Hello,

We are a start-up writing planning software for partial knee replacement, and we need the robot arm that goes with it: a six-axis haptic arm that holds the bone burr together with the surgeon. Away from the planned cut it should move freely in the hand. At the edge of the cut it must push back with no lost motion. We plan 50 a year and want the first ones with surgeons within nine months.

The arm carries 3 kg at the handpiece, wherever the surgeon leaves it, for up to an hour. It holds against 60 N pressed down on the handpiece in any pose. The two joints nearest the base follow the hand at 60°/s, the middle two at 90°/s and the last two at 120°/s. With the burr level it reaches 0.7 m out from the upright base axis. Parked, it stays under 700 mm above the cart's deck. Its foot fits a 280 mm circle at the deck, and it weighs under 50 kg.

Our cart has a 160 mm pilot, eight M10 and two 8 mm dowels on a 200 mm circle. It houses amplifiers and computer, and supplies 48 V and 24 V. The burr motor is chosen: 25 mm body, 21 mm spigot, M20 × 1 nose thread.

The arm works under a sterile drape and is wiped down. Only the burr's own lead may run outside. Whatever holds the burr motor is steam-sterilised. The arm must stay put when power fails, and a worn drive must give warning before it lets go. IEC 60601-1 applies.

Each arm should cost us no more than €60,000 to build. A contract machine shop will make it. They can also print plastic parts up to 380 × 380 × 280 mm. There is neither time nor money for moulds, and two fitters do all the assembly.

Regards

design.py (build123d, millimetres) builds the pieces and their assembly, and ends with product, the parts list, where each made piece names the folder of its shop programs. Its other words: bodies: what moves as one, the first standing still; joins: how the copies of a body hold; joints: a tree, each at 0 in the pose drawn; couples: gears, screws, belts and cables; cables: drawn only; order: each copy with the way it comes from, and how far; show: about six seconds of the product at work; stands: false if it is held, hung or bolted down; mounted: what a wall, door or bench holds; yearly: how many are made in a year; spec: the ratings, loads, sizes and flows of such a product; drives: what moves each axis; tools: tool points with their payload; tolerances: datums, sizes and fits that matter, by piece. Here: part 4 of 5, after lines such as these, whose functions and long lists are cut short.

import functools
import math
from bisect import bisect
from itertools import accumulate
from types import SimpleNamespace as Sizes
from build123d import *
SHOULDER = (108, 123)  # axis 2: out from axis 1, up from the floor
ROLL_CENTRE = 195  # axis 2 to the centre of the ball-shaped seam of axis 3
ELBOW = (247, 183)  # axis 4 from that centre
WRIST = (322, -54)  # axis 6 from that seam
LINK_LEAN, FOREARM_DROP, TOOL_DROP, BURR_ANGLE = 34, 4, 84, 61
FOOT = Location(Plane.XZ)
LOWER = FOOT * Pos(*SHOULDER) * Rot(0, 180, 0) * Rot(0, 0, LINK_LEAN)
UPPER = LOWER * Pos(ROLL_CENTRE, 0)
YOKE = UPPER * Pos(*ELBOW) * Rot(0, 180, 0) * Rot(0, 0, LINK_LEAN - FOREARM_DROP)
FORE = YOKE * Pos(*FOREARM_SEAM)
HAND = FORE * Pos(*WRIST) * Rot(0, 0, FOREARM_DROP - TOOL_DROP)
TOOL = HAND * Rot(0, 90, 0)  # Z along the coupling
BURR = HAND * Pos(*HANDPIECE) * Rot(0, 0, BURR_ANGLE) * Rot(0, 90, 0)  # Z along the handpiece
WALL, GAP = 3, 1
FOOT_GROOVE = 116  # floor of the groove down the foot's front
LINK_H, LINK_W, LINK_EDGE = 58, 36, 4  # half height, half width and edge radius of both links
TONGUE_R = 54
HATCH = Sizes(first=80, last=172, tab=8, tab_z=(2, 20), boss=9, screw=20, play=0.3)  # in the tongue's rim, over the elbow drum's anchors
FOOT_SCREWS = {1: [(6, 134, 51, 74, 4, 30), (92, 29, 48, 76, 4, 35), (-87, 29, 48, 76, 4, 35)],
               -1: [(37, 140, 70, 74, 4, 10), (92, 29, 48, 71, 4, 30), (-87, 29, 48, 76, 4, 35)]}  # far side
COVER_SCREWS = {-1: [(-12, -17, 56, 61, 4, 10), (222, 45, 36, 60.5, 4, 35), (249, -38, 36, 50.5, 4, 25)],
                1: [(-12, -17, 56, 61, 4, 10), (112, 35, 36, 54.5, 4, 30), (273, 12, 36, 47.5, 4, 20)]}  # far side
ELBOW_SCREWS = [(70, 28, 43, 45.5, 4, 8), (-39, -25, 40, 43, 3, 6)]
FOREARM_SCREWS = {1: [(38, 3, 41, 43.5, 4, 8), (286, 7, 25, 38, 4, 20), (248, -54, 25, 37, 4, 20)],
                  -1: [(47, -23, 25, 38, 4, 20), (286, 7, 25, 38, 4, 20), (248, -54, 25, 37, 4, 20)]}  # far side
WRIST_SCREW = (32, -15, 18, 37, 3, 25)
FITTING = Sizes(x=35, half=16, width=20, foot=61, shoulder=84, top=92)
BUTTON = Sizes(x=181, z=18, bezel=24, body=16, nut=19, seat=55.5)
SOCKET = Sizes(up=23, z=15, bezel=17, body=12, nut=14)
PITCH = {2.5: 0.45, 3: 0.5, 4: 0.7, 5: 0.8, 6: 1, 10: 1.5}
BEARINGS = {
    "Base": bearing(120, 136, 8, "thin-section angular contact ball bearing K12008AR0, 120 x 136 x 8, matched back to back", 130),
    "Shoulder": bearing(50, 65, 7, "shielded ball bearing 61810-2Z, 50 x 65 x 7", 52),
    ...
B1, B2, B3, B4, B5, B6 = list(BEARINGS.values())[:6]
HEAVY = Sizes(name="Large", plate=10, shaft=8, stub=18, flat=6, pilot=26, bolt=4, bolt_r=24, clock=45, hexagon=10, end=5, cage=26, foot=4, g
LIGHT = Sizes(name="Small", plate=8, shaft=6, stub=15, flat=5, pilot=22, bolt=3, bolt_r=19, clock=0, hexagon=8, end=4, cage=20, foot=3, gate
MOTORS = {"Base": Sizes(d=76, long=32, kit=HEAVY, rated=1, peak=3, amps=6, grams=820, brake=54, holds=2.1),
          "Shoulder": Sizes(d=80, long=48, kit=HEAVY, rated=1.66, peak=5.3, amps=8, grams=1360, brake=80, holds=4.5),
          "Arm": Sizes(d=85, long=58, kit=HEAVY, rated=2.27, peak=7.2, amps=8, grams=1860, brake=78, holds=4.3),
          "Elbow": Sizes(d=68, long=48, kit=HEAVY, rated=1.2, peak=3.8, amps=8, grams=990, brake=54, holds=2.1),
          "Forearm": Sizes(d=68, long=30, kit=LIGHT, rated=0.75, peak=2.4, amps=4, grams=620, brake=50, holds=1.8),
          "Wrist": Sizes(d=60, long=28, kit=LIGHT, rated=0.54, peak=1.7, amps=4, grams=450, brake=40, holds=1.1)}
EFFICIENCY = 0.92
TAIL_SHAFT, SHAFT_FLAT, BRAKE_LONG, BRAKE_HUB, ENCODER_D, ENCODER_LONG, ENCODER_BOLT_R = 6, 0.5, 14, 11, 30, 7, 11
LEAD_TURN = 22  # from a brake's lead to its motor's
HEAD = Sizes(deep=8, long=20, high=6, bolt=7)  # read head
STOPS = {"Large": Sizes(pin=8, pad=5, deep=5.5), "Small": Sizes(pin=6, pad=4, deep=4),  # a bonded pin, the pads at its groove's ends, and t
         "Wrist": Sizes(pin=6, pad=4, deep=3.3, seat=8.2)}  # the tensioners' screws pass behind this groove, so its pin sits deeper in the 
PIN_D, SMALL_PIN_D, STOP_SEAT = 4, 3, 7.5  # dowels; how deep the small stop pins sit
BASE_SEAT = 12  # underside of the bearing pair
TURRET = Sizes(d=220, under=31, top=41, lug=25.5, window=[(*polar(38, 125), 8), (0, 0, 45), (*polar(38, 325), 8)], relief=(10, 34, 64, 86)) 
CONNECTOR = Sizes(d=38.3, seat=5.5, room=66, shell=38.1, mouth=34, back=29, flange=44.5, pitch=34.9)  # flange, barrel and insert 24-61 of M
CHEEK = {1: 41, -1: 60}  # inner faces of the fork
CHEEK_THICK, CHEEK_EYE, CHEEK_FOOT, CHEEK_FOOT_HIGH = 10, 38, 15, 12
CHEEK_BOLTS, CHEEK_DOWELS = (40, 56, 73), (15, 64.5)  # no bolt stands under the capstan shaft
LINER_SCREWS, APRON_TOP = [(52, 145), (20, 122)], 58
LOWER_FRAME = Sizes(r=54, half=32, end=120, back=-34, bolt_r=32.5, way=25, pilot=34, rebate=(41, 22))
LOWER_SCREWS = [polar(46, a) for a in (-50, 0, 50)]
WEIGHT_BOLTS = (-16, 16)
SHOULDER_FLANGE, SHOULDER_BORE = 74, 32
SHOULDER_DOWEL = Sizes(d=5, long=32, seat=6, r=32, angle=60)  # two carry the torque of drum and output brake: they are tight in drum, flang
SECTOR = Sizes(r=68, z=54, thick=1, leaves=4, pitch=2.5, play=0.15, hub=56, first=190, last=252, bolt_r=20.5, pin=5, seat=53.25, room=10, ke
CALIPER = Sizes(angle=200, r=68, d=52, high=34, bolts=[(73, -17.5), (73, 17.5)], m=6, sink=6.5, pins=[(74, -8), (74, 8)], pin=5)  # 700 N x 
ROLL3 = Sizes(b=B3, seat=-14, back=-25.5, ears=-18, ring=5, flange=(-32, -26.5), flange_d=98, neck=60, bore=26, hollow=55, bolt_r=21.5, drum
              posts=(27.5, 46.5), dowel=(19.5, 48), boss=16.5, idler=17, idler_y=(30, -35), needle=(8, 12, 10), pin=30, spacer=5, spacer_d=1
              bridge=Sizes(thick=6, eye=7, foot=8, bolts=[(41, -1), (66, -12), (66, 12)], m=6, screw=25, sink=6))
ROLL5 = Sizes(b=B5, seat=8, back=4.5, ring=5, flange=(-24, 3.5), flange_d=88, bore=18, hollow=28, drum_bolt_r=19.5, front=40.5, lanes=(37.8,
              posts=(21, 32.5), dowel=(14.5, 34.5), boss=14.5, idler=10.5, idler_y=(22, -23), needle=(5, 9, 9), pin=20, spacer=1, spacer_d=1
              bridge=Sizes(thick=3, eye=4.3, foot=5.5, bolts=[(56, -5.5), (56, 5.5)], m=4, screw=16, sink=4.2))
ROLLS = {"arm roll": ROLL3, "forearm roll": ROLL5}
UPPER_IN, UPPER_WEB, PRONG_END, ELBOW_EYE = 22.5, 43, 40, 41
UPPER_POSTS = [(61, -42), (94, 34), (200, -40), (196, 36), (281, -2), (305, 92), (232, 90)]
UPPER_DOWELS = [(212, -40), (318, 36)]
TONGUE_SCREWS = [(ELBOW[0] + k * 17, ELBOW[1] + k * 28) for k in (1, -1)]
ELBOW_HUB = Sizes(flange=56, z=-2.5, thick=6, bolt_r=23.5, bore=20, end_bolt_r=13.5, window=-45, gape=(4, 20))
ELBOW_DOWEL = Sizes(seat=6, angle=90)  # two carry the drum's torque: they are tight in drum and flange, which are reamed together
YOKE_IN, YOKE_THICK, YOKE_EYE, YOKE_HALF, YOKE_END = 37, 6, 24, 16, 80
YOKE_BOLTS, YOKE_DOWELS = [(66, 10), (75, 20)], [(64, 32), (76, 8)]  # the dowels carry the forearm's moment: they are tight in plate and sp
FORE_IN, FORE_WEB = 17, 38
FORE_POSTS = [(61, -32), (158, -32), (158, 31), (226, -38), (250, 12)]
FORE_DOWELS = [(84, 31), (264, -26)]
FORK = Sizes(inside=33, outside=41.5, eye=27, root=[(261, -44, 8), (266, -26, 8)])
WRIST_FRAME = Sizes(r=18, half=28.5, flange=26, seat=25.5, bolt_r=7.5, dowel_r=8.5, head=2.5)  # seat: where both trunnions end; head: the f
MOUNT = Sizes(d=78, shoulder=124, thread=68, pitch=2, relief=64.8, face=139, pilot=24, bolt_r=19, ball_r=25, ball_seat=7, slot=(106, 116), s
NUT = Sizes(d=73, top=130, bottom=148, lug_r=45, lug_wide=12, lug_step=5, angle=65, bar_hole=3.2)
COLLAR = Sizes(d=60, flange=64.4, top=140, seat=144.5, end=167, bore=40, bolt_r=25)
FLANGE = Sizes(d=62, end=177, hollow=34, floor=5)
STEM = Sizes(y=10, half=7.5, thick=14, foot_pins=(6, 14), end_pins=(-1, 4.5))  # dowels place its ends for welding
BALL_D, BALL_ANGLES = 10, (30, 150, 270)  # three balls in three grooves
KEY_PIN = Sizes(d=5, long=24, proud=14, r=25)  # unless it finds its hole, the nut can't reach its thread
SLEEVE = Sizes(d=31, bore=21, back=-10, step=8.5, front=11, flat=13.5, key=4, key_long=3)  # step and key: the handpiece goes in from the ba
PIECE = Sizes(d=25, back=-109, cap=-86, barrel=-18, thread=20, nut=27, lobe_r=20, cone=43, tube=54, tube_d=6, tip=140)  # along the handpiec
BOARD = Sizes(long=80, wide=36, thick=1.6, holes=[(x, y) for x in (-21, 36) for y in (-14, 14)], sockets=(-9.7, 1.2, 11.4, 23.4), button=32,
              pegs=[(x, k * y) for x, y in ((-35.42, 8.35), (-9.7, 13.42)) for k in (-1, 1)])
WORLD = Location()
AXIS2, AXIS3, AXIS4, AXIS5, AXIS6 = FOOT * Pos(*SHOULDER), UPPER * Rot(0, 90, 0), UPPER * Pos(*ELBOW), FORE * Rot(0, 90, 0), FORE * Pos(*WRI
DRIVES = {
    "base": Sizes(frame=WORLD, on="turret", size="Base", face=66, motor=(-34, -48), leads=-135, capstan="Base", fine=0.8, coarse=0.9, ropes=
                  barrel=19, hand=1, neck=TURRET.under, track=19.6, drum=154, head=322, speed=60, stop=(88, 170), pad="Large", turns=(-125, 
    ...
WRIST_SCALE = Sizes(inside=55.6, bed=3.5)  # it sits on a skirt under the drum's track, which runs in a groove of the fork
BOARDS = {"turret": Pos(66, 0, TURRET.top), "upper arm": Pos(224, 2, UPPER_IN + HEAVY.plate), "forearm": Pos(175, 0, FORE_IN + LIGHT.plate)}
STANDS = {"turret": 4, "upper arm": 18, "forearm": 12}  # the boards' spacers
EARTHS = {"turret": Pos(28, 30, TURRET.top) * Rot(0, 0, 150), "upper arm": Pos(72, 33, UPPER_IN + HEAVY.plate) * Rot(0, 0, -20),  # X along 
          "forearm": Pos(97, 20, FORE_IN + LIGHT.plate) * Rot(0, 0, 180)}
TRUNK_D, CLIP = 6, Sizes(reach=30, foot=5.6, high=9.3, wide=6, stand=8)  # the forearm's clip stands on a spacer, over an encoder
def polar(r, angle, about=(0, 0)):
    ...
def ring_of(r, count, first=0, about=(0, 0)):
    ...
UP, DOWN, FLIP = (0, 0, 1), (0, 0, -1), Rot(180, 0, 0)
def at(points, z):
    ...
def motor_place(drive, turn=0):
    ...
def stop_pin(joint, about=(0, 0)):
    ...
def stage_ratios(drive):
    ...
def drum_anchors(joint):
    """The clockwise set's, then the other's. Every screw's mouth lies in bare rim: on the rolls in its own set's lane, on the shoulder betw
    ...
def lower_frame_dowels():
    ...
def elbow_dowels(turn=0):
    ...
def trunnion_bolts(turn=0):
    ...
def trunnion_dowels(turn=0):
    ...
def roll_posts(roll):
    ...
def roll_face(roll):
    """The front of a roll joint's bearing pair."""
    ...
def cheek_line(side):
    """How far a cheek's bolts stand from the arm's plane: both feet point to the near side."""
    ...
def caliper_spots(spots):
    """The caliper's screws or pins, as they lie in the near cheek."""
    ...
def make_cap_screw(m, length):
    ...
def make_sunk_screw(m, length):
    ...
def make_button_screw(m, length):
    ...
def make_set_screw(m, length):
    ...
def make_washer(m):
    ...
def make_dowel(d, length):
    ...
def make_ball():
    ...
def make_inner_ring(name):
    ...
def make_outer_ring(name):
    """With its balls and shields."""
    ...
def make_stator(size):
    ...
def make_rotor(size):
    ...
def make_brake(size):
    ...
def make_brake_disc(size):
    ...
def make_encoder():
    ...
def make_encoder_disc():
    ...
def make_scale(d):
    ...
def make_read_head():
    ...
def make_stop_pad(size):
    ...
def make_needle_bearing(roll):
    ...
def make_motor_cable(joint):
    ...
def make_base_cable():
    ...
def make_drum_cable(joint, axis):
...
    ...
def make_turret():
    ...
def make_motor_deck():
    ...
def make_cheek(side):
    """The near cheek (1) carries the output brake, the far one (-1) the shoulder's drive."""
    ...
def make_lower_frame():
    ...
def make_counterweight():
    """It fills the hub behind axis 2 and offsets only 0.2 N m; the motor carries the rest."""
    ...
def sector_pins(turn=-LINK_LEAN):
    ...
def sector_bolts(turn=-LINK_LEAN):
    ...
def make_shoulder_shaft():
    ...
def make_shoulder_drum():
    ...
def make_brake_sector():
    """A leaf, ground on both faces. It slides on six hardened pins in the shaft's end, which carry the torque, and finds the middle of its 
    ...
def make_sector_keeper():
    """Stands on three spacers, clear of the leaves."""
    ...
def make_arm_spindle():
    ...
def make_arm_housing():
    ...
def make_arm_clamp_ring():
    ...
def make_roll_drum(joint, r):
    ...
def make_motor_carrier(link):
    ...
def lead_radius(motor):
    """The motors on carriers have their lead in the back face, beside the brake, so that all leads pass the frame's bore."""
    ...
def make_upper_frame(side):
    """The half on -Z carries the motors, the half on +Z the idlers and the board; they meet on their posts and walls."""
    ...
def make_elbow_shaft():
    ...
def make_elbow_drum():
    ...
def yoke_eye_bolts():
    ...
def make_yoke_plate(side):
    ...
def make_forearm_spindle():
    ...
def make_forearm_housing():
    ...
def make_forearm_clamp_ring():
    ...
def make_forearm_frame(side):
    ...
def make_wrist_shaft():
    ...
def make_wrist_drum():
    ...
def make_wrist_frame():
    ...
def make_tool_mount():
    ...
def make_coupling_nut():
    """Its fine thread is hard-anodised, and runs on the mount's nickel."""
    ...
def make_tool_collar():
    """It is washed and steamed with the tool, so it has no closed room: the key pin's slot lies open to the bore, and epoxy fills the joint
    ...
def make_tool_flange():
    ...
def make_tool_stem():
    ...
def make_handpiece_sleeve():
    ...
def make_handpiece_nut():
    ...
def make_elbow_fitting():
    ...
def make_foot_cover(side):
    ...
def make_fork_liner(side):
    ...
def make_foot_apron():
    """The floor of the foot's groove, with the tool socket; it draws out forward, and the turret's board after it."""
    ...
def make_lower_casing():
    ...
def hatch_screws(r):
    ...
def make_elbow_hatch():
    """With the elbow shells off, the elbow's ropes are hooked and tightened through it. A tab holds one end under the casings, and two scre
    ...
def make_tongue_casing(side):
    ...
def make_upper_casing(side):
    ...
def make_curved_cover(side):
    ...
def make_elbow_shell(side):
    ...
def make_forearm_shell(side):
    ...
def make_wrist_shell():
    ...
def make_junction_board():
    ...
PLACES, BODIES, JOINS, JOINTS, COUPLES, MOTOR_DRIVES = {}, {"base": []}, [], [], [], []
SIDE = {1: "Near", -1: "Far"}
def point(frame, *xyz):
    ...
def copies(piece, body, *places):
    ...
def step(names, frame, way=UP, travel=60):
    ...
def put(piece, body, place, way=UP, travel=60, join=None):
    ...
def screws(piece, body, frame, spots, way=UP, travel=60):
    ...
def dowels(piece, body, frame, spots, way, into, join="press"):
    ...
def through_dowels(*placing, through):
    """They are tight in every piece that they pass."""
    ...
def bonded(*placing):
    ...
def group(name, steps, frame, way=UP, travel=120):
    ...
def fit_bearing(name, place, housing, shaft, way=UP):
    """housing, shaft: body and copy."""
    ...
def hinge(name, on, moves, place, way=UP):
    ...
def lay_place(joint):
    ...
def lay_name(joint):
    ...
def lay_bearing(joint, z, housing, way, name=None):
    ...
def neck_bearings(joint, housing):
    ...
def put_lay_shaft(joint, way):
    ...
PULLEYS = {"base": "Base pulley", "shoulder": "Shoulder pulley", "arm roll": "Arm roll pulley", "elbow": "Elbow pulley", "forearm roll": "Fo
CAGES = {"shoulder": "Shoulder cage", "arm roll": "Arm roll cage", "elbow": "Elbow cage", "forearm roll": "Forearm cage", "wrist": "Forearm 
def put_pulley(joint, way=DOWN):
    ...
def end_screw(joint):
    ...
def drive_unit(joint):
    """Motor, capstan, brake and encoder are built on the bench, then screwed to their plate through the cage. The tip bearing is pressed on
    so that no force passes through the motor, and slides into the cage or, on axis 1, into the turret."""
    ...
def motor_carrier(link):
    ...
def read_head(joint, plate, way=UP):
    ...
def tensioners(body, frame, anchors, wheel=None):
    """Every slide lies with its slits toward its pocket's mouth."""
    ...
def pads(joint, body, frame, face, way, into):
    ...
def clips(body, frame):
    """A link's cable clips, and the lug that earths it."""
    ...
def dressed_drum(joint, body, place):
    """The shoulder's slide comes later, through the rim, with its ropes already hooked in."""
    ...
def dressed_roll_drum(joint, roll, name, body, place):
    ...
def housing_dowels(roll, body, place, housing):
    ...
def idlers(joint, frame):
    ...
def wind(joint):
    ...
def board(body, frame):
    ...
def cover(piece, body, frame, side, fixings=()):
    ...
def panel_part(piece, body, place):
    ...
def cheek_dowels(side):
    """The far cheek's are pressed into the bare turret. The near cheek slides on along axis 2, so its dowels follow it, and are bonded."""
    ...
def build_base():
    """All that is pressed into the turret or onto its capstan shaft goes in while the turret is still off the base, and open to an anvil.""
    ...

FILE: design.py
def build_upper_arm():
    outer, large = UPPER_IN + HEAVY.plate, BEARINGS["Large"]
    motor_half, idler_half = "Upper motor frame-1", "Upper idler frame-1"
    drum = AXIS4 * Pos(0, 0, GAP - UPPER_IN)
    elbow_shaft = [*dressed_drum("elbow", "elbow", drum), put("Elbow shaft", "elbow", AXIS4 * Rot(0, 0, ELBOW_HUB.window)),
                   screws("Screw M4x20", "elbow", drum, at(ring_of(ELBOW_HUB.bolt_r, 6), 4.5), DOWN),
                   through_dowels("Dowel 4x12", "elbow", AXIS4, at(elbow_dowels(), ELBOW_HUB.z - ELBOW_DOWEL.seat), UP, "Elbow drum-1", through=["Elbow shaft-1"])]
    lid = [put("Upper idler frame", "upper arm", UPPER), fit_bearing("Elbow", AXIS4 * Pos(0, 0, UPPER_IN), ("upper arm", idler_half), ("elbow", "Elbow shaft-1"), DOWN),
           lay_bearing("elbow", UPPER_IN, idler_half, DOWN), *neck_bearings("arm roll", idler_half), *idlers("arm roll", idler_half), *board("upper arm", UPPER),
           *clips("upper arm", UPPER)]
    return [put("Upper motor frame", "upper arm", UPPER), fit_bearing("Elbow", AXIS4 * Pos(0, 0, -UPPER_IN - B4.w), ("upper arm", motor_half), ("elbow", "Elbow shaft-1")),
            lay_bearing("elbow", -UPPER_IN - large.w, motor_half, UP), lay_bearing("arm roll", -outer, motor_half, DOWN),
            dowels("Dowel 4x12", "upper arm", UPPER, at(UPPER_DOWELS, -6), UP, motor_half),
            bonded("Stop pin 8x16", "upper arm", AXIS4, [(*stop_pin("elbow"), -outer)], UP, motor_half),
            *read_head("elbow", AXIS4 * Pos(0, 0, -UPPER_IN)), put_lay_shaft("elbow", UP),
            *group("elbow shaft unit", elbow_shaft, UPPER), *group("upper idler half", lid, UPPER), screws("Screw M5x40", "upper arm", UPPER, at(UPPER_POSTS, outer - 5.5)),
            *motor_carrier("Upper"), put_lay_shaft("arm roll", UP), *put_pulley("arm roll"), *end_screw("arm roll"), *put_pulley("elbow"), *end_screw("elbow")]


def build_arm():
    r, f, link = ROLL3, LOWER_FRAME, "lower link"
    drum = AXIS2 * Pos(0, 0, GAP - CHEEK[-1])
    housing = [put("Arm housing", "upper arm", AXIS3), bonded("Stop pin 6x12", "upper arm", AXIS3, [(*stop_pin("arm roll"), r.back + STOP_SEAT)], DOWN, "Arm housing-1"),
               *(fit_bearing("Arm", AXIS3 * Pos(0, 0, z), ("upper arm", "Arm housing-1"), (link, "Arm spindle-1")) for z in (r.seat, r.seat + B3.w)),
               housing_dowels(r, "upper arm", AXIS3, "Arm housing-1")]
    steps = [put("Lower frame", link, LOWER), put("Counterweight", link, LOWER, (-1, 0, 0)), screws("Screw M4x16", link, LOWER, [(9 - f.r, 0, z) for z in WEIGHT_BOLTS], (-1, 0, 0)),
             put("Arm spindle", link, AXIS3), screws("Screw M6x60", link, AXIS3, at(ring_of(r.bolt_r, 6), f.end - ROLL_CENTRE + 50), UP, 100),
             pads("arm roll", link, AXIS3, r.flange[1], UP, "Arm spindle-1"),
             *group("arm bearing unit", housing, AXIS3), put("Arm clamp ring", "upper arm", AXIS3), *read_head("arm roll", AXIS3 * Pos(0, 0, roll_face(r) + r.ring)),
             *group("arm drum unit", dressed_roll_drum("arm roll", r, "Arm drum", link, AXIS3), AXIS3),
             screws("Screw M4x25", link, AXIS3, at(ring_of(r.drum_bolt_r, 5), r.front - 4.2)),
             *group("upper arm frame", build_upper_arm(), AXIS3), screws("Screw M5x40", "upper arm", AXIS3, at(roll_posts(r), r.ears), DOWN, 280), *wind("arm roll"), *wind("elbow")]
    for side in (1, -1):
        casing = cover(f"{SIDE[-side]} upper casing", "upper arm", UPPER, side)
        if side > 0:
            casing = group("casing with button", [*casing, *panel_part("Release button", "upper arm", UPPER * Pos(BUTTON.x, BUTTON.seat, BUTTON.z) * Rot(-90, 0, 0))], UPPER)
        steps += [*casing, put(f"{SIDE[-side]} tongue casing", "upper arm", UPPER, (0, 0, side), 90),
                  screws("Sunk screw M3x8", "upper arm", UPPER, at(TONGUE_SCREWS, side * LINK_W), (0, 0, side))]
    steps += [put("Elbow hatch", "upper arm", UPPER, (0, 1, 0)), screws(f"Sunk screw M3x{HATCH.screw}", "upper arm", UPPER, hatch_screws(TONGUE_R), (0, 1, 0))]
    for place in (LOWER, LOWER * FLIP):
        steps += [put("Lower casing", link, place, UP, 90), screws("Sunk screw M3x8", link, place, at(LOWER_SCREWS, LINK_W))]
    return [*steps, put("Shoulder shaft", link, AXIS2 * Rot(0, 0, -LINK_LEAN), DOWN, 120), *group("shoulder drum unit", dressed_drum("shoulder", link, drum), drum, DOWN),
            screws("Screw M5x30", link, drum, at(ring_of(f.bolt_r, 6, 30 - LINK_LEAN), 5.5), DOWN),
            through_dowels(f"Hard pin {SHOULDER_DOWEL.d}x{SHOULDER_DOWEL.long}", link, LOWER, at(lower_frame_dowels(), f.half - SHOULDER_DOWEL.seat), UP, "Lower frame-1",
                           through=["Shoulder shaft-1", "Shoulder drum-1"])]


def build_fork():
    def cheek(side):
        name, inner, inward = f"{SIDE[side]} cheek-1", side * CHEEK[side], (0, 0, -side)
        return [put(f"{SIDE[side]} cheek", "turret", FOOT), fit_bearing("Shoulder", AXIS2 * Pos(0, 0, inner - B2.w * (side < 0)), ("turret", name), ("lower link", "Shoulder shaft-1"), inward),
                lay_bearing("shoulder", inner - BEARINGS["Large"].w * (side < 0), name, inward)]

    def bolts(side):
        return screws("Screw M6x20", "turret", WORLD, [(x, -cheek_line(side), TURRET.top + CHEEK_FOOT_HIGH) for x in CHEEK_BOLTS], UP, 30)

    def liner(side):
        return [put(f"{SIDE[side]} fork liner", "turret", FOOT, DOWN if side > 0 else (1, 0, 0), 220),
                screws("Sunk screw M3x8" if side > 0 else "Sunk screw M3x30", "turret", FOOT, at(LINER_SCREWS, side * (LINK_W + GAP)), (0, 0, -side))]

    far = [*cheek(-1), bonded("Stop pin 8x16", "turret", AXIS2, [(*stop_pin("shoulder"), -CHEEK[-1] - CHEEK_THICK)], UP, "Far cheek-1"),
           put_lay_shaft("shoulder", UP), *put_pulley("shoulder"), *end_screw("shoulder"), *drive_unit("shoulder"), *read_head("shoulder", AXIS2 * Pos(0, 0, -CHEEK[-1]))]
    link, keeper = "lower link", SECTOR.seat + SECTOR.room
    brake = [put("Output brake", "turret", AXIS2 * Rot(0, 0, CALIPER.angle)), *(put("Brake sector", link, AXIS2 * Pos(0, 0, z), (*polar(-1, CALIPER.angle), 0)) for z in sector_leaves())]
    return [*group("far cheek unit", far, WORLD), bolts(-1), *liner(-1),
            {"group": "arm", "steps": build_arm()}, {"put": ["@arm"], "path": [[0, LINK_W - CHEEK[-1] - B2.w, 0], [0, 0, 200]]},
            *group("near cheek unit", [*cheek(1), put("Trunk grommet", "turret", FOOT, DOWN, 30, ("Near cheek-1", "press")), *liner(1)], FOOT),
            cheek_dowels(1), bolts(1), *tensioners(link, AXIS2 * Pos(0, 0, GAP - CHEEK[-1]), drum_anchors("shoulder")), *wind("shoulder"),
            dowels("Hard pin 5x20", link, AXIS2, at(sector_pins(), keeper - 20.25), UP, "Shoulder shaft-1"),
            bonded("Hard pin 5x20", "turret", FOOT, at(caliper_spots(CALIPER.pins), CHEEK[1] + 0.5), UP, "Near cheek-1"),  # they stand over the cheek's screws, so they follow them
            *group("output brake unit", brake, FOOT),
            screws(f"Spacer {SECTOR.room}", link, AXIS2, at(sector_bolts(), SECTOR.seat)), put("Sector keeper", link, AXIS2 * Pos(0, 0, keeper)),
            screws("Button screw M3x20", link, AXIS2, at(sector_bolts(), keeper + SECTOR.keeper)),
            put("Shoulder cable bush", link, AXIS2 * Pos(0, 0, keeper + SECTOR.keeper), UP, 20, ("Shoulder shaft-1", "glue")),
            screws(f"Screw M{CALIPER.m}x35", "turret", FOOT, at(caliper_spots(CALIPER.bolts), CHEEK[1] + CHEEK_THICK + CALIPER.high - CALIPER.sink))]


def build_wrist():
    """Each trunnion gets its bearing on the bench, and slides into the fork with it."""
    x, z, _, seat, m, length = WRIST_SCREW
    back, front = ([put("Wrist shell", "wrist", place, (0, 1, 0)), screws(f"Screw M{m}x{length}", "wrist", place, [(x, seat, -z)], (0, 1, 0))] for place in (HAND * FLIP, HAND))
    drum = AXIS6 * Pos(0, 0, FORK.outside + GAP)
    core = [put("Wrist frame", "wrist", HAND), dowels("Dowel 4x12", "wrist", HAND, at(trunnion_dowels(), WRIST_FRAME.seat - 6), UP, "Wrist frame-1"), *back, *front]
    near = [*dressed_drum("wrist", "wrist", drum), fit_bearing("Wrist", AXIS6 * Pos(0, 0, FORK.outside - B6.w), ("forearm", "Forearm idler frame-1"), ("wrist", "Wrist drum-1"), DOWN)]
    far = [put("Wrist shaft", "wrist", HAND * FLIP), fit_bearing("Wrist", AXIS6 * Pos(0, 0, -FORK.outside), ("forearm", "Forearm motor frame-1"), ("wrist", "Wrist shaft-1"))]
    return [*group("wrist core", core, FORE, (1, -0.5, 0)), *group("wrist drum unit", near, drum),
            screws("Screw M5x30", "wrist", HAND, at(trunnion_bolts(), FORK.outside + GAP + DRIVES["wrist"].thick - 5.5)), *group("wrist shaft unit", far, HAND * FLIP),
            screws("Screw M5x30", "wrist", HAND * FLIP, at(trunnion_bolts(), FORK.outside + WRIST_FRAME.head)), *wind("wrist")]


def build_forearm():
    r, outer = ROLL5, FORE_IN + LIGHT.plate
    motor_half, idler_half = "Forearm motor frame-1", "Forearm idler frame-1"
    lid = [put("Forearm idler frame", "forearm", FORE), *neck_bearings("forearm roll", idler_half), *neck_bearings("wrist", idler_half),
           bonded("Stop pin 6x12", "forearm", AXIS6, [(*stop_pin("wrist"), FORK.outside - STOPS["Wrist"].seat)], UP, idler_half),
           *read_head("wrist", AXIS6 * Pos(0, 0, FORK.outside - WRIST_SCALE.bed)), *idlers("forearm roll", idler_half), *board("forearm", FORE), *clips("forearm", FORE)]
    roll_unit = [put("Forearm housing", "forearm", AXIS5), bonded("Stop pin 6x12", "forearm", AXIS5, [(*stop_pin("forearm roll"), r.back + STOP_SEAT)], DOWN, "Forearm housing-1"),
                 *(fit_bearing("Forearm", AXIS5 * Pos(0, 0, z), ("forearm", "Forearm housing-1"), ("elbow", "Forearm spindle-1")) for z in (r.seat, r.seat + B5.w)),
                 housing_dowels(r, "forearm", AXIS5, "Forearm housing-1"), put("Forearm clamp ring", "forearm", AXIS5), *read_head("forearm roll", AXIS5 * Pos(0, 0, roll_face(r) + r.ring)),
                 *group("forearm drum unit", dressed_roll_drum("forearm roll", r, "Forearm drum", "elbow", AXIS5), AXIS5)]
    return [put("Forearm motor frame", "forearm", FORE), *(lay_bearing(joint, -outer, motor_half, DOWN) for joint in ("forearm roll", "wrist")),
            dowels("Dowel 4x12", "forearm", FORE, at(FORE_DOWELS, -6), UP, motor_half),
            *group("forearm idler half", lid, FORE), screws("Screw M4x30", "forearm", FORE, at(FORE_POSTS, outer - 4.5)), *motor_carrier("Forearm"),
            *(fitted for joint in ("forearm roll", "wrist") for fitted in (put_lay_shaft(joint, UP), *put_pulley(joint), *end_screw(joint))),
            *group("forearm bearing unit", roll_unit, AXIS5, DOWN), screws("Screw M4x30", "forearm", AXIS5, at(roll_posts(r), r.back + 4.5), DOWN),
            *group("forearm spindle unit", [put("Forearm spindle", "elbow", AXIS5), pads("forearm roll", "elbow", AXIS5, r.flange[1], UP, "Forearm spindle-1")], AXIS5, DOWN),
            screws("Screw M4x45", "elbow", AXIS5, at(ring_of(r.drum_bolt_r, 4, 45), r.flange[0] + 7.5), DOWN),
            *wind("forearm roll"), *build_wrist()]


def build_yoke():
    steps = []
    for side in (-1, 1):
        way, face = (0, 0, side), side * (YOKE_IN + YOKE_THICK)
        steps += [put(f"{SIDE[side]} yoke plate", "elbow", YOKE, way), screws("Sunk screw M4x12", "elbow", YOKE, at(yoke_eye_bolts(), face), way),
                  *(group("forearm", build_forearm(), YOKE) if side < 0 else []), dowels("Dowel 4x12", "elbow", YOKE, at(YOKE_DOWELS, face - side * 12), way, "Forearm spindle-1"),
                  screws("Sunk screw M4x12", "elbow", YOKE, at(YOKE_BOLTS, face), way)]
        JOINS.extend([pin, f"{SIDE[side]} yoke plate-1", "press"] for pin in steps[-2]["put"])
    return steps


def build_covers():
    socket = panel_part("Tool socket", "turret", Pos(FOOT_GROOVE, SOCKET.z, SOCKET.up) * Rot(0, 90, 90))
    steps = group("apron with socket", [put("Foot apron", "turret", WORLD), *socket], WORLD, (1, 0, 0))
    for side in (-1, 1):
        steps += [*cover(f"{SIDE[side]} foot cover", "turret", FOOT, side, FOOT_SCREWS[side]), *cover(f"{SIDE[side]} curved cover", "upper arm", UPPER, -side, COVER_SCREWS[-side]),
                  *cover(f"{SIDE[side]} elbow shell", "elbow", YOKE, side, ELBOW_SCREWS), *cover(f"{SIDE[side]} forearm shell", "forearm", FORE, side, FOREARM_SCREWS[side])]
        if side < 0:
            steps += [put("Elbow fitting", "elbow", YOKE, join=("Far elbow shell-1", "glue")), screws("Screw M6x10", "elbow", YOKE, [(FITTING.x + 1, FITTING.top, 0)], (0, 1, 0))]
    return steps


def build_tool():
    handpiece = [*(name for piece in ("cap", "barrel", "nose") for name in copies(f"Handpiece {piece}", "wrist", BURR)), *copies("Burr", "burr", BURR)]
    tool = [put("Tool stem", "wrist", HAND), dowels("Dowel 3x6", "wrist", BURR, [(0, SLEEVE.flat + 3.5, z) for z in STEM.end_pins], (0, -1, 0), "Tool stem-1"),
            dowels("Dowel 3x6", "wrist", TOOL, [(0, y, FLANGE.end + 3) for y in STEM.foot_pins], DOWN, "Tool stem-1"),
            put("Handpiece sleeve", "wrist", BURR, (0, -1, 0), 40, ("Tool stem-1", "weld")), put("Tool flange", "wrist", TOOL, DOWN, 40, ("Tool stem-1", "weld")),
            *group("collar with nut", [put("Tool collar", "wrist", TOOL, join=("Tool flange-1", "glue")), put("Coupling nut", "wrist", TOOL * Rot(0, 0, NUT.angle))], TOOL, DOWN),
            screws("Screw M4x25", "wrist", TOOL, at(ring_of(COLLAR.bolt_r, 3, 90), COLLAR.top + 7), DOWN), step(handpiece, BURR, DOWN, 170), put("Handpiece nut", "wrist", BURR, UP, 150)]
    return [put("Tool mount", "wrist", TOOL * Rot(0, 0, MOUNT.slot_angle)), screws("Screw M6x40", "wrist", TOOL, at(ring_of(MOUNT.bolt_r, 3, 90), MOUNT.face - 16)),
            bonded("Ball", "wrist", TOOL, at(ring_of(MOUNT.ball_r, 3, 30), MOUNT.face - MOUNT.ball_seat + BALL_D / 2), UP, "Tool mount-1"),
            dowels("Dowel 5x24", "wrist", TOOL, [(KEY_PIN.r, 0, MOUNT.face + KEY_PIN.proud - KEY_PIN.long)], UP, "Tool mount-1"), *group("tool", tool, TOOL, UP, 25)]


hinge("base", "base", "turret", Pos(0, 0, BASE_SEAT + B1.w))
hinge("shoulder", "turret", "lower link", AXIS2, DOWN)
hinge("arm roll", "lower link", "upper arm", AXIS3)
hinge("elbow", "upper arm", "elbow", YOKE)
hinge("forearm roll", "elbow", "forearm", AXIS5)
hinge("wrist", "forearm", "wrist", AXIS6)
hinge("burr", "wrist", "burr", BURR * Pos(0, 0, PIECE.tube))
ORDER = [*build_base(), *build_fork(), *build_yoke(), *build_covers(), *build_tool()]
for joint, drive in DRIVES.items():
    motor, pulley, rotor = MOTORS[drive.size], f"{joint} pulley", f"{joint} rotor"
    hinge(pulley, drive.on, pulley, lay_place(joint))
    hinge(rotor, drive.on, rotor, drive.frame * Pos(*drive.motor, drive.face))
    first, second = stage_ratios(drive)
    ratio = first * second  # 25.7, 33.1, 24.7, 37.5, 18.5, 19.6
    rope = {"belt": f"{joint.capitalize()} drum cable-1", **({"ratio": -round(second, 3)} if joint in ROLLS else {})}  # a roll's rope turns a corner on its idlers
    COUPLES[:0] = [{"follows": pulley, "drive": joint, "between": [lay_name(joint) + "-1", f"{joint.split()[0].capitalize()} drum-1"], **rope},
                   {"follows": rotor, "drive": pulley, "between": [drive.capstan_copy, drive.pulley_copy], "belt": f"{joint.capitalize()} motor cable-1"}]
    MOTOR_DRIVES.append({"joint": joint, "by": drive.by, "rated": round(EFFICIENCY * ratio * motor.rated, 1),
                         "peak": round(min(EFFICIENCY * ratio * motor.peak, drive.limit), 1), "speed": drive.speed, "brake": True})
MOTOR_DRIVES.append({"joint": "burr", "by": ["Handpiece nose-1", "Burr-1"], "rated": 0.012, "peak": 0.04, "speed": 80000 * 6})

# ---- Harness. Ways: the corners that each cable is led round, in its link's frame
FRAMES = {"base": WORLD, "turret": WORLD, "lower link": LOWER, "upper arm": UPPER, "elbow": YOKE, "forearm": FORE}
BEND = 3.2
LEAD_KINDS = {"motor": (3, "#d9731a plastic"), "brake": (2, "#b02020 plastic"), "encoder": (2, "#2f7d46 plastic"), "head": (2, "#2f7d46 plastic"), "button": (2, "grey rubber"),
              "earth": (2, "#9fbf2a plastic")}
# The cables leave the base connector's shell sideways, and lie in the hollow spindle as a loose clock spring, which takes the 250 degrees of axis 1
COIL = Sizes(step=45, radii=[CONNECTOR.shell / 2, 29, 31, *(32 + 1.3 * k for k in range(12))])  # from corner to corner
OUTLETS = {"turret": (65, 25.5, 10), "forearm": (65, 19, 11), "upper arm": (65, 12.5, 12), "tool": (245, 22.5, 13), "output brake": (245, 16, 14)}  # direction, height, corners
LANES = {"upper arm": -3.3, "forearm": 3.3}  # side by side through axes 2 and 3
TRUNK_WAYS = {
    ("turret", "turret"): [(-19, 3, 39), (-12, 1, 42), (1, 0, 50.3)],
    ("upper arm", "turret"): [(4, -45, 13), (17, -41, 27), (19, -5, 52), (40, -33, 64), (40, -61, 64), (61, -80, 58), (113, -77, 113), (101, -42, 117)],
    ("upper arm", "upper arm"): [(-14, -3.3, 0), (27, -5, 1), (45, -20, 13.2), (62, -20, 13.2), (84, -26, 6), (107, -30, 58), (153, 5, 63), (172, 6, 60)],
    ("forearm", "turret"): [(-32, -34, 29), (7, -17, 51), (28, -17, 64), (28, -65, 64), (65, -80, 74), (102, -72, 124)],
    ("forearm", "upper arm"): [(18, 3.3, 0), (93, 45, 0), (211, 47, 5), (228, 49, 6), (245, 91, 13.2), (245, 135, 13.2), (255, 159, 12), (254, 186, 14)],
    ("forearm", "elbow"): [(0, 0, -51), (40, 16, -50), (50, 20, -45), (73, 20, 0)],
    ("forearm", "forearm"): [(34, 0, 0), (78, -18, 10), (89, -23, 24), (108, 0, 42.3)],
    ("tool", "turret"): [(-28, 31, 34), (-31, -29, 43), (-19, -37, 36), (26, -35, 51), (79, -28, 55), (80, -31, 26), (91, 15, 29)],
    ("output brake", "turret"): [(-44, -14, 15), (-27, -34, 21), (-7, -42, 42), (3, -55, 60), (9, -67, 78)],
}
LEAD_WAYS = {
    ("base", "motor"): [(11, -26, 60)],
    ("base", "brake"): [(15, -25, 78)],
    ("base", "encoder"): [(27, -36, 97)],
    ("base", "head"): [(80, -83, 29), (95, -42, 45)],
    ("shoulder", "motor"): [(45, 27, 49)],
    ("shoulder", "brake"): [(11, 17, 64)],
    ("shoulder", "encoder"): [(3, -5, 67), (67, 23, 53)],
    ("shoulder", "head"): [(71, 55, 73)],
    ("shoulder", "earth"): [(12, 29, 55)],
    ("arm roll", "motor"): [(190, 37, 54)],
    ("arm roll", "brake"): [(205, 34, 50)],
    ("arm roll", "encoder"): [(211, 23, 60)],
    ("arm roll", "head"): [(56, 49, 5), (118, 51, 17), (145, 51, 23), (191, 46, 36), (227, 34, 48)],
    ("arm roll", "earth"): [(101, 26, 58), (141, 27, 55), (153, 7, 59)],
    ("arm roll", "button"): [(162, 54, 30), (193, 37, 40), (251, 33, 47), (255, 11, 63)],
    ("elbow", "motor"): [],
    ("elbow", "brake"): [(223, -31, 48)],
    ("elbow", "encoder"): [(196, -30, 41), (200, -38, 53)],
    ("elbow", "head"): [(283, 107, 7), (226, 56, 20), (205, 45, 48), (234, -41, 49)],
    ("forearm roll", "motor"): [(127, 28, 30)],
    ("forearm roll", "brake"): [(168, 26, 38)],
    ("forearm roll", "encoder"): [(153, 25, 31)],
    ("forearm roll", "head"): [(72, 40, -2), (154, 43, -10), (168, 40, 31), (169, 26, 26)],
    ("forearm roll", "earth"): [(83, 12, 36)],
    ("wrist", "motor"): [(185, -28, 30), (179, -37, 28), (163, -48, 31)],
    ("wrist", "brake"): [(179, -26, 32)],
    ("wrist", "encoder"): [(193, -27, 26), (197, -30, 39)],
    ("wrist", "head"): [(274, -51, 46), (253, -28, 43), (235, -44, 43), (208, -30, 40)],
}


def lead_ends(joint, kind):
    """Where a lead starts and ends in its link's frame; X points along the lead, out of the part."""
    drive = DRIVES[joint]
    motor, face, top = MOTORS[drive.size], motor_place(drive, drive.leads), STANDS[drive.on] + BOARD.thick
    if kind == "earth":
        return EARTHS[drive.on] * Pos(8, 0, 1.5), trunk_plug(drive.on) * Pos(0, -9)
    outlet = Pos(motor.d / 2, 0, motor.long - 6) if drive.on == "turret" else Rot(0, 0, LEAD_TURN) * Pos(lead_radius(motor), 0, motor.long) * Rot(0, -90, 0)
    head = Pos(0, 0, HEAD.high) * Rot(0, -90, 0) if joint in ROLLS else Pos(0, HEAD.long / 2 + 0.5, HEAD.high / 2) * Rot(0, 0, 90)
    start, socket = {"motor": (face * outlet, 0), "brake": (face * Pos(motor.brake / 2, 0, motor.long + BRAKE_LONG - 2), 1),
                     "encoder": (face * Pos(ENCODER_D / 2, 0, motor.long + BRAKE_LONG + 4.5), 2),
                     "head": (drive.frame.inverse() * drive.head_at * head, 3),
                     "button": (Pos(BUTTON.x - BUTTON.body / 2, BUTTON.seat - 8.7, BUTTON.z) * Rot(0, 0, 180), 3)}[kind]
    side = 1 if joint in ("shoulder", "arm roll", "forearm roll") else -1
    plug = BOARDS[drive.on] * Pos(BOARD.sockets[socket], side * (BOARD.wide / 2 - 1), top + 2.4) * Rot(0, 0, side * 90)
    if kind == "button":
        plug = BOARDS[drive.on] * Pos(BOARD.button, 0, top + 4) * Rot(0, -90, 0)
    return FRAMES[drive.on].inverse() * drive.frame * start, plug


def stub(place, d):
    return [tuple(place.position), tuple((place * Pos(BEND * d + 1, 0)).position)]


def trunk_plug(body):
    return BOARDS[body] * Pos(1 - BOARD.long / 2, 0, STANDS[body] + BOARD.thick + 3.7) * Rot(0, 0, 180)


def wire(d, finish, *legs):
    """A cable round corners, given body by body in each body's frame; every bend has a radius of BEND diameters."""
    corners = [(body, Vector(point(FRAMES[body], *p))) for body, points in legs for p in points]
    ways = [(b - a).normalized() for (_, a), (_, b) in zip(corners, corners[1:])]
    through = [(*corners[0], ways[0])]
    for (body, corner), before, after in zip(corners[1:], ways, ways[1:]):
        half = math.radians(before.get_angle(after)) / 2
        reach, bulge = BEND * d * math.tan(half), BEND * d * (1 / math.cos(half) - 1)
        middle = [(body, corner + (after - before).normalized() * bulge, (before + after).normalized())] if half > 0.4 else []
        through += [(body, corner - before * reach, before), *middle, (body, corner + after * reach, after)]
    through.append((*corners[-1], ways[-1]))
    through = [through[0], *(a for a, b in zip(through[1:], through[2:]) if (b[1] - a[1]).length > 0.8), through[-1]]
    return {"d": d, "finish": finish, "through": [[body, [round(v, 3) for v in p], [round(v, 4) for v in way]] for body, p, way in through]}


def lead(joint, kind, corners):
    (start, plug), (d, finish) = lead_ends(joint, kind), LEAD_KINDS[kind]
    return wire(d, finish, (DRIVES[joint].on, [*stub(start, d), *corners, *stub(plug, d)[::-1]]))


def coil(name):
    angle, z, corners = OUTLETS[name]
    points = at([polar(r, angle + k * COIL.step) for k, r in enumerate(COIL.radii[:corners + 1])], z)
    return [("base", points[:6]), ("turret", [*points[6:], *TRUNK_WAYS[name, "turret"]])]


def trunk(body):
    """From the base connector, along the axis of each joint that it passes, to one junction board."""
    lane = LANES.get(body, 0)
    legs = coil(body)
    if body != "turret":
        legs += [("lower link", [(0, lane, 0), (LOWER_FRAME.end - 40, lane, 0)]), ("upper arm", TRUNK_WAYS[body, "upper arm"])]
    if body == "forearm":
        legs += [("elbow", TRUNK_WAYS[body, "elbow"]), ("forearm", TRUNK_WAYS[body, "forearm"])]
    return wire(TRUNK_D, "black rubber", *legs, (body, stub(trunk_plug(body), TRUNK_D)[:1]))


CALIPER_LEAD = AXIS2 * Rot(0, 0, CALIPER.angle) * Pos(CALIPER.r + CALIPER.d / 2, 0, 74)
CABLES = [*(trunk(body) for body in BOARDS), *(lead(*key, corners) for key, corners in LEAD_WAYS.items()),
          wire(3, "black rubber", *coil("tool"), ("turret", [(FOOT_GROOVE - 16, SOCKET.z, SOCKET.up + 4)])),
          wire(*LEAD_KINDS["brake"], *coil("output brake"), ("turret", stub(CALIPER_LEAD, 2)[::-1]))]


def placed(name, piece):
    return [place * piece for place in PLACES[name]]


if __name__ == "__main__":
    assembly = Compound(children=[
        *placed("Base drum", make_base_drum()),  # Base drum
        *placed("Scale 154", make_scale(154)),  # Scale 154
        *placed("Base bearing outer ring", make_outer_ring("Base")),  # Base bearing outer ring
        *placed("Base bearing inner ring", make_inner_ring("Base")),  # Base bearing inner ring
        *placed("Base spindle", make_base_spindle()),  # Base spindle
        *placed("Turret", make_turret()),  # Turret
        *placed("Large bearing outer ring", make_outer_ring("Large")),  # Large bearing outer ring
        *placed("Large bearing inner ring", make_inner_ring("Large")),  # Large bearing inner ring
        *placed("Base capstan shaft", make_lay_shaft("base")),  # Base capstan shaft
        *placed("Read head", make_read_head()),  # Read head
        *placed("Stop pin 8x36", make_dowel(8, 36)),  # Stop pin 8x36
        *placed("Base connector", make_base_connector()),  # Base connector
        *placed("Base plate", make_base_plate()),  # Base plate
        *placed("Base anchor", make_base_anchor()),  # Base anchor
        *placed("Tensioner", make_tensioner("Tensioner")),  # Tensioner
        *placed("Large tensioner", make_tensioner("Large tensioner")),  # Large tensioner
        *placed("Small stop pad", make_stop_pad("Small")),  # Small stop pad
        *placed("Base pulley", make_pulley("base")),  # Base pulley

        *placed("Motor deck", make_motor_deck()),  # Motor deck
        *placed("Deck bearing outer ring", make_outer_ring("Deck")),  # Deck bearing outer ring
        *placed("Deck bearing inner ring", make_inner_ring("Deck")),  # Deck bearing inner ring
        *placed("Base motor stator", make_stator("Base")),  # Base motor stator
        *placed("Base motor rotor", make_rotor("Base")),  # Base motor rotor
        *placed("Base capstan", make_capstan("base")),  # Base capstan
        *placed("Large tip bearing outer ring", make_outer_ring("Large tip")),  # Large tip bearing outer ring
        *placed("Large tip bearing inner ring", make_inner_ring("Large tip")),  # Large tip bearing inner ring
        *placed("Small tip bearing outer ring", make_outer_ring("Small tip")),  # Small tip bearing outer ring
        *placed("Small tip bearing inner ring", make_inner_ring("Small tip")),  # Small tip bearing inner ring
        *placed("Base brake disc", make_brake_disc("Base")),  # Base brake disc
        *placed("Base brake", make_brake("Base")),  # Base brake
        *placed("Encoder disc", make_encoder_disc()),  # Encoder disc
        *placed("Encoder", make_encoder()),  # Encoder
        *placed("Base drum cable", make_base_cable()),  # Base drum cable
        *placed("Base motor cable", make_motor_cable("base")),  # Base motor cable
        *placed("Board spacer", make_board_spacer(STANDS["turret"])),  # Board spacer
        *placed("Spacer 8", make_board_spacer(8)),  # Spacer 8
        *placed("Spacer 10", make_board_spacer(10)),  # Spacer 10
        *placed("Spacer 12", make_board_spacer(12)),  # Spacer 12
        *placed("Spacer 18", make_board_spacer(18)),  # Spacer 18
        *placed("Earth lug", make_earth_lug()),  # Earth lug
        *placed("Trunk grommet", make_trunk_grommet()),  # Trunk grommet
        *placed("Junction board", make_junction_board()),  # Junction board
        *placed("Far cheek", make_cheek(-1)),  # Far cheek
        *placed("Shoulder bearing outer ring", make_outer_ring("Shoulder")),  # Shoulder bearing outer ring
        *placed("Shoulder bearing inner ring", make_inner_ring("Shoulder")),  # Shoulder bearing inner ring
        *placed("Stop pin 8x16", make_dowel(8, 16)),  # Stop pin 8x16
        *placed("Shoulder motor stator", make_stator("Shoulder")),  # Shoulder motor stator
        *placed("Shoulder motor rotor", make_rotor("Shoulder")),  # Shoulder motor rotor
        *placed("Short capstan", make_capstan("shoulder")),  # Short capstan
        *placed("Shoulder cage", make_cage("shoulder")),  # Shoulder cage
        *placed("Shoulder brake disc", make_brake_disc("Shoulder")),  # Shoulder brake disc
        *placed("Shoulder brake", make_brake("Shoulder")),  # Shoulder brake
        *placed("Brake sector", make_brake_sector()),  # Brake sector
        *placed("Sector keeper", make_sector_keeper()),  # Sector keeper
        *placed("Hard pin 5x20", make_dowel(5, 20)),  # Hard pin 5x20
        *placed("Hard pin 5x32", make_dowel(5, 32)),  # Hard pin 5x32
        *placed("Output brake", make_output_brake()),  # Output brake
        *placed("Shoulder capstan shaft", make_lay_shaft("shoulder")),  # Shoulder capstan shaft
        *placed("Shoulder pulley", make_pulley("shoulder")),  # Shoulder pulley
        *placed("Far fork liner", make_fork_liner(-1)),  # Far fork liner
        *placed("Arm housing", make_arm_housing()),  # Arm housing
        *placed("Arm bearing outer ring", make_outer_ring("Arm")),  # Arm bearing outer ring
        *placed("Arm bearing inner ring", make_inner_ring("Arm")),  # Arm bearing inner ring
        *placed("Lower frame", make_lower_frame()),  # Lower frame
        *placed("Counterweight", make_counterweight()),  # Counterweight
        *placed("Arm spindle", make_arm_spindle()),  # Arm spindle
        *placed("Arm clamp ring", make_arm_clamp_ring()),  # Arm clamp ring
        *placed("Arm drum", make_roll_drum("arm roll", ROLL3)),  # Arm drum
        *placed("Scale 84", make_scale(84)),  # Scale 84
        *placed("Large cable bush", make_cable_bush(ROLL3.bore, 15.5, 2)),  # Large cable bush
        *placed("Elbow drum", make_elbow_drum()),  # Elbow drum
        *placed("Scale 96", make_scale(96)),  # Scale 96
        *placed("Large stop pad", make_stop_pad("Large")),  # Large stop pad
        *placed("Wrist stop pad", make_stop_pad("Wrist")),  # Wrist stop pad
        *placed("Elbow shaft", make_elbow_shaft()),  # Elbow shaft
        *placed("Upper idler frame", make_upper_frame(1)),  # Upper idler frame
        *placed("Elbow bearing outer ring", make_outer_ring("Elbow")),  # Elbow bearing outer ring
        *placed("Elbow bearing inner ring", make_inner_ring("Elbow")),  # Elbow bearing inner ring
        *placed("Large neck bearing outer ring", make_outer_ring("Large neck")),  # Large neck bearing outer ring
        *placed("Large neck bearing inner ring", make_inner_ring("Large neck")),  # Large neck bearing inner ring
        *placed("Small neck bearing outer ring", make_outer_ring("Small neck")),  # Small neck bearing outer ring
        *placed("Small neck bearing inner ring", make_inner_ring("Small neck")),  # Small neck bearing inner ring
        *placed("Large idler spacer", make_idler_spacer(ROLL3)),  # Large idler spacer
        *placed("Hard pin 8x30", make_dowel(8, 30)),  # Hard pin 8x30
        *placed("Large needle bearing", make_needle_bearing(ROLL3)),  # Large needle bearing
        *placed("Large idler bridge", make_idler_bridge("arm roll")),  # Large idler bridge
        *placed("Large idler", make_idler("arm roll")),  # Large idler
        *placed("Cable clip", make_cable_clip()),  # Cable clip
        *placed("Upper motor frame", make_upper_frame(-1)),  # Upper motor frame
        *placed("Elbow capstan shaft", make_lay_shaft("elbow")),  # Elbow capstan shaft
        *placed("Arm motor stator", make_stator("Arm")),  # Arm motor stator
        *placed("Arm motor rotor", make_rotor("Arm")),  # Arm motor rotor
        *placed("Long capstan", make_capstan("arm roll")),  # Long capstan
        *placed("Arm roll cage", make_cage("arm roll")),  # Arm roll cage
        *placed("Arm brake disc", make_brake_disc("Arm")),  # Arm brake disc
        *placed("Arm brake", make_brake("Arm")),  # Arm brake
        *placed("Elbow motor stator", make_stator("Elbow")),  # Elbow motor stator
        *placed("Elbow motor rotor", make_rotor("Elbow")),  # Elbow motor rotor
        *placed("Elbow capstan", make_capstan("elbow")),  # Elbow capstan
        *placed("Elbow brake disc", make_brake_disc("Elbow")),  # Elbow brake disc
        *placed("Elbow brake", make_brake("Elbow")),  # Elbow brake
        *placed("Elbow cage", make_cage("elbow")),  # Elbow cage
        *placed("Upper motor carrier", make_motor_carrier("Upper")),  # Upper motor carrier
        *placed("Arm roll capstan shaft", make_lay_shaft("arm roll")),  # Arm roll capstan shaft
        *placed("Arm roll pulley", make_pulley("arm roll")),  # Arm roll pulley
        *placed("Elbow pulley", make_pulley("elbow")),  # Elbow pulley
        *placed("Arm roll drum cable", make_roll_cable("arm roll", ROLL3)),  # Arm roll drum cable
        *placed("Arm roll motor cable", make_motor_cable("arm roll")),  # Arm roll motor cable
        *placed("Elbow drum cable", make_drum_cable("elbow", ELBOW)),  # Elbow drum cable
        *placed("Elbow motor cable", make_motor_cable("elbow")),  # Elbow motor cable
        *placed("Far upper casing", make_upper_casing(1)),  # Far upper casing
        *placed("Release button", make_release_button()),  # Release button
        *placed("Release button nut", make_panel_nut(BUTTON)),  # Release button nut
        *placed("Far tongue casing", make_tongue_casing(1)),  # Far tongue casing
        *placed("Near upper casing", make_upper_casing(-1)),  # Near upper casing
        *placed("Near tongue casing", make_tongue_casing(-1)),  # Near tongue casing
        *placed("Elbow hatch", make_elbow_hatch()),  # Elbow hatch
        *placed("Lower casing", make_lower_casing()),  # Lower casing
        *placed("Shoulder shaft", make_shoulder_shaft()),  # Shoulder shaft
        *placed("Shoulder drum", make_shoulder_drum()),  # Shoulder drum
        *placed("Near cheek", make_cheek(1)),  # Near cheek
        *placed("Near fork liner", make_fork_liner(1)),  # Near fork liner
        *placed("Shoulder drum cable", make_drum_cable("shoulder", SHOULDER)),  # Shoulder drum cable
        *placed("Shoulder motor cable", make_motor_cable("shoulder")),  # Shoulder motor cable
        *placed("Shoulder cable bush", make_cable_bush(SHOULDER_BORE, 15, 0.5)),  # Shoulder cable bush
        *placed("Far yoke plate", make_yoke_plate(-1)),  # Far yoke plate
        *placed("Forearm idler frame", make_forearm_frame(1)),  # Forearm idler frame
        *placed("Wrist bearing outer ring", make_outer_ring("Wrist")),  # Wrist bearing outer ring
        *placed("Wrist bearing inner ring", make_inner_ring("Wrist")),  # Wrist bearing inner ring
        *placed("Small bearing outer ring", make_outer_ring("Small")),  # Small bearing outer ring
        *placed("Small bearing inner ring", make_inner_ring("Small")),  # Small bearing inner ring
        *placed("Stop pin 6x12", make_dowel(6, 12)),  # Stop pin 6x12
        *placed("Small idler spacer", make_idler_spacer(ROLL5)),  # Small idler spacer
        *placed("Small needle bearing", make_needle_bearing(ROLL5)),  # Small needle bearing
        *placed("Small idler bridge", make_idler_bridge("forearm roll")),  # Small idler bridge
        *placed("Small idler", make_idler("forearm roll")),  # Small idler
        *placed("Forearm housing", make_forearm_housing()),  # Forearm housing
        *placed("Forearm bearing outer ring", make_outer_ring("Forearm")),  # Forearm bearing outer ring
        *placed("Forearm bearing inner ring", make_inner_ring("Forearm")),  # Forearm bearing inner ring
        *placed("Forearm clamp ring", make_forearm_clamp_ring()),  # Forearm clamp ring
        *placed("Forearm drum", make_roll_drum("forearm roll", ROLL5)),  # Forearm drum
        *placed("Scale 60", make_scale(60)),  # Scale 60
        *placed("Small cable bush", make_cable_bush(ROLL5.bore, 14.5, 2)),  # Small cable bush
        *placed("Forearm motor frame", make_forearm_frame(-1)),  # Forearm motor frame
        *placed("Forearm motor stator", make_stator("Forearm")),  # Forearm motor stator
        *placed("Forearm motor rotor", make_rotor("Forearm")),  # Forearm motor rotor
        *placed("Forearm capstan", make_capstan("forearm roll")),  # Forearm capstan
        *placed("Forearm cage", make_cage("forearm roll")),  # Forearm cage
        *placed("Forearm brake disc", make_brake_disc("Forearm")),  # Forearm brake disc
        *placed("Forearm brake", make_brake("Forearm")),  # Forearm brake
        *placed("Wrist motor stator", make_stator("Wrist")),  # Wrist motor stator
        *placed("Wrist motor rotor", make_rotor("Wrist")),  # Wrist motor rotor
        *placed("Wrist capstan", make_capstan("wrist")),  # Wrist capstan
        *placed("Wrist brake disc", make_brake_disc("Wrist")),  # Wrist brake disc
        *placed("Wrist brake", make_brake("Wrist")),  # Wrist brake
        *placed("Forearm motor carrier", make_motor_carrier("Forearm")),  # Forearm motor carrier
        *placed("Forearm roll capstan shaft", make_lay_shaft("forearm roll")),  # Forearm roll capstan shaft
        *placed("Forearm pulley", make_pulley("forearm roll")),  # Forearm pulley
        *placed("Wrist pulley", make_pulley("wrist")),  # Wrist pulley
        *placed("Wrist capstan shaft", make_lay_shaft("wrist")),  # Wrist capstan shaft
        *placed("Forearm spindle", make_forearm_spindle()),  # Forearm spindle
        *placed("Forearm roll drum cable", make_roll_cable("forearm roll", ROLL5)),  # Forearm roll drum cable
        *placed("Forearm roll motor cable", make_motor_cable("forearm roll")),  # Forearm roll motor cable
        *placed("Wrist shell", make_wrist_shell()),  # Wrist shell
        *placed("Wrist frame", make_wrist_frame()),  # Wrist frame
        *placed("Wrist shaft", make_wrist_shaft()),  # Wrist shaft
        *placed("Wrist drum", make_wrist_drum()),  # Wrist drum
        *placed("Wrist drum cable", make_drum_cable("wrist", WRIST)),  # Wrist drum cable
        *placed("Wrist motor cable", make_motor_cable("wrist")),  # Wrist motor cable
        *placed("Near yoke plate", make_yoke_plate(1)),  # Near yoke plate
        *placed("Tool socket", make_tool_socket()),  # Tool socket
        *placed("Tool socket nut", make_panel_nut(SOCKET)),  # Tool socket nut
        *placed("Foot apron", make_foot_apron()),  # Foot apron
        *placed("Far foot cover", make_foot_cover(-1)),  # Far foot cover
        *placed("Far curved cover", make_curved_cover(1)),  # Far curved cover
        *placed("Far elbow shell", make_elbow_shell(-1)),  # Far elbow shell
        *placed("Far forearm shell", make_forearm_shell(-1)),  # Far forearm shell
        *placed("Elbow fitting", make_elbow_fitting()),  # Elbow fitting
        *placed("Near foot cover", make_foot_cover(1)),  # Near foot cover
        *placed("Near curved cover", make_curved_cover(-1)),  # Near curved cover
        *placed("Near elbow shell", make_elbow_shell(1)),  # Near elbow shell
        *placed("Near forearm shell", make_forearm_shell(1)),  # Near forearm shell
        *placed("Handpiece cap", make_handpiece_cap()),  # Handpiece cap
        *placed("Handpiece barrel", make_handpiece_barrel()),  # Handpiece barrel
        *placed("Handpiece nose", make_handpiece_nose()),  # Handpiece nose
        *placed("Burr", make_burr()),  # Burr
        *placed("Tool stem", make_tool_stem()),  # Tool stem
        *placed("Handpiece sleeve", make_handpiece_sleeve()),  # Handpiece sleeve
        *placed("Tool flange", make_tool_flange()),  # Tool flange
        *placed("Tool collar", make_tool_collar()),  # Tool collar
        *placed("Coupling nut", make_coupling_nut()),  # Coupling nut
        *placed("Handpiece nut", make_handpiece_nut()),  # Handpiece nut
        *placed("Tool mount", make_tool_mount()),  # Tool mount
        *placed("Ball", make_ball()),  # Ball
        *placed("Button screw M3x6", make_button_screw(3, 6)),  # Button screw M3x6
        *placed("Button screw M3x10", make_button_screw(3, 10)),  # Button screw M3x10
        *placed("Button screw M3x20", make_button_screw(3, 20)),  # Button screw M3x20
        *placed("Button screw M3x25", make_button_screw(3, 25)),  # Button screw M3x25
        *placed("Button screw M4x10", make_button_screw(4, 10)),  # Button screw M4x10
        *placed("Button screw M5x10", make_button_screw(5, 10)),  # Button screw M5x10
        *placed("Cover screw M3x6", make_cap_screw(3, 6)),  # Cover screw M3x6
        *placed("Cover screw M4x10", make_cap_screw(4, 10)),  # Cover screw M4x10
        *placed("Cover screw M4x20", make_cap_screw(4, 20)),  # Cover screw M4x20
        *placed("Cover screw M4x25", make_cap_screw(4, 25)),  # Cover screw M4x25
        *placed("Cover screw M4x30", make_cap_screw(4, 30)),  # Cover screw M4x30
        *placed("Cover screw M4x35", make_cap_screw(4, 35)),  # Cover screw M4x35
        *placed("Cover screw M4x8", make_cap_screw(4, 8)),  # Cover screw M4x8
        *placed("Dowel 4x12", make_dowel(4, 12)),  # Dowel 4x12
        *placed("Dowel 4x20", make_dowel(4, 20)),  # Dowel 4x20
        *placed("Dowel 3x6", make_dowel(3, 6)),  # Dowel 3x6
        *placed("Dowel 3x16", make_dowel(3, 16)),  # Dowel 3x16
        *placed("Dowel 5x24", make_dowel(5, 24)),  # Dowel 5x24
        *placed("Screw M2.5x8", make_cap_screw(2.5, 8)),  # Screw M2.5x8
        *placed("Screw M3x16", make_cap_screw(3, 16)),  # Screw M3x16
        *placed("Screw M3x25", make_cap_screw(3, 25)),  # Screw M3x25
        *placed("Screw M4x12", make_cap_screw(4, 12)),  # Screw M4x12
        *placed("Screw M4x16", make_cap_screw(4, 16)),  # Screw M4x16
        *placed("Screw M4x20", make_cap_screw(4, 20)),  # Screw M4x20
        *placed("Screw M4x25", make_cap_screw(4, 25)),  # Screw M4x25
        *placed("Screw M4x30", make_cap_screw(4, 30)),  # Screw M4x30
        *placed("Screw M4x45", make_cap_screw(4, 45)),  # Screw M4x45
        *placed("Screw M5x16", make_cap_screw(5, 16)),  # Screw M5x16
        *placed("Screw M5x30", make_cap_screw(5, 30)),  # Screw M5x30
        *placed("Screw M5x40", make_cap_screw(5, 40)),  # Screw M5x40
        *placed("Screw M6x10", make_cap_screw(6, 10)),  # Screw M6x10
        *placed("Screw M6x20", make_cap_screw(6, 20)),  # Screw M6x20
        *placed("Screw M6x25", make_cap_screw(6, 25)),  # Screw M6x25
        *placed("Screw M6x35", make_cap_screw(6, 35)),  # Screw M6x35
        *placed("Screw M6x40", make_cap_screw(6, 40)),  # Screw M6x40
        *placed("Screw M6x60", make_cap_screw(6, 60)),  # Screw M6x60
        *placed("Set screw M3x25", make_set_screw(3, 25)),  # Set screw M3x25
        *placed("Set screw M5x25", make_set_screw(5, 25)),  # Set screw M5x25
        *placed("Sunk screw M3x20", make_sunk_screw(3, 20)),  # Sunk screw M3x20
        *placed("Sunk screw M3x30", make_sunk_screw(3, 30)),  # Sunk screw M3x30
        *placed("Sunk screw M3x8", make_sunk_screw(3, 8)),  # Sunk screw M3x8
        *placed("Sunk screw M4x10", make_sunk_screw(4, 10)),  # Sunk screw M4x10
        *placed("Sunk screw M4x12", make_sunk_screw(4, 12)),  # Sunk screw M4x12
        *placed("Washer M4", make_washer(4)),  # Washer M4
        *placed("Washer M5", make_washer(5)),  # Washer M5
    ])


def made(material, finish, *names):
    return {name: {"folder": name.lower().replace(" ", "_"), "material": material, "finish": finish} for name in names}


def bought(sold_as, finish, grams, material="steel", **more):
    return {"bought": sold_as, "finish": finish, "grams": round(grams, 1), "material": material, **more}


def threads(points, m, z0, z1, pitch=None, male=False):
    return [{"male": male, "d": m, "pitch": pitch or PITCH[m], "from": [x, y, z0], "to": [x, y, z1]} for x, y in points]


def both(*names):
    return [f"{side} {name}" for name in names for side in SIDE.values()]


PIECES = {
    **made("PA12", "#e9e8e4 paint", *both("foot cover", "fork liner", "upper casing", "tongue casing", "curved cover", "elbow shell", "forearm shell"), "Foot apron", "Lower casing", "Wrist shell",
           "Elbow hatch"),
    **made("PA12", "white plastic", "Cable clip"),
    **made("steel C45", "nickel", "Base plate", "Base anchor", "Base drum", "Base spindle", "Turret", *both("cheek", "yoke plate"), "Lower frame", "Counterweight"),
    **made("aluminium 6061-T6", "aluminium", "Motor deck", "Arm housing", "Arm clamp ring", "Upper motor frame", "Upper idler frame", "Forearm housing", "Forearm clamp ring",
           "Forearm motor frame", "Forearm idler frame", "Upper motor carrier", "Forearm motor carrier", "Wrist frame"),
    **made("aluminium 7075-T6", "#6b6a62 anodised aluminium", *PULLEYS.values(), "Shoulder drum", "Arm drum", "Elbow drum", "Forearm drum", "Wrist drum", "Forearm spindle"),
    **made("aluminium 7075-T6", "aluminium", *CAGES.values(), "Large idler bridge", "Small idler bridge"),
    **made("aluminium 7075-T6", "nickel", "Tool mount"),
    **made("stainless steel 303", "stainless steel", "Large idler spacer", "Shoulder shaft", "Arm spindle", "Elbow shaft", "Wrist shaft", "Elbow fitting", "Handpiece nut"),
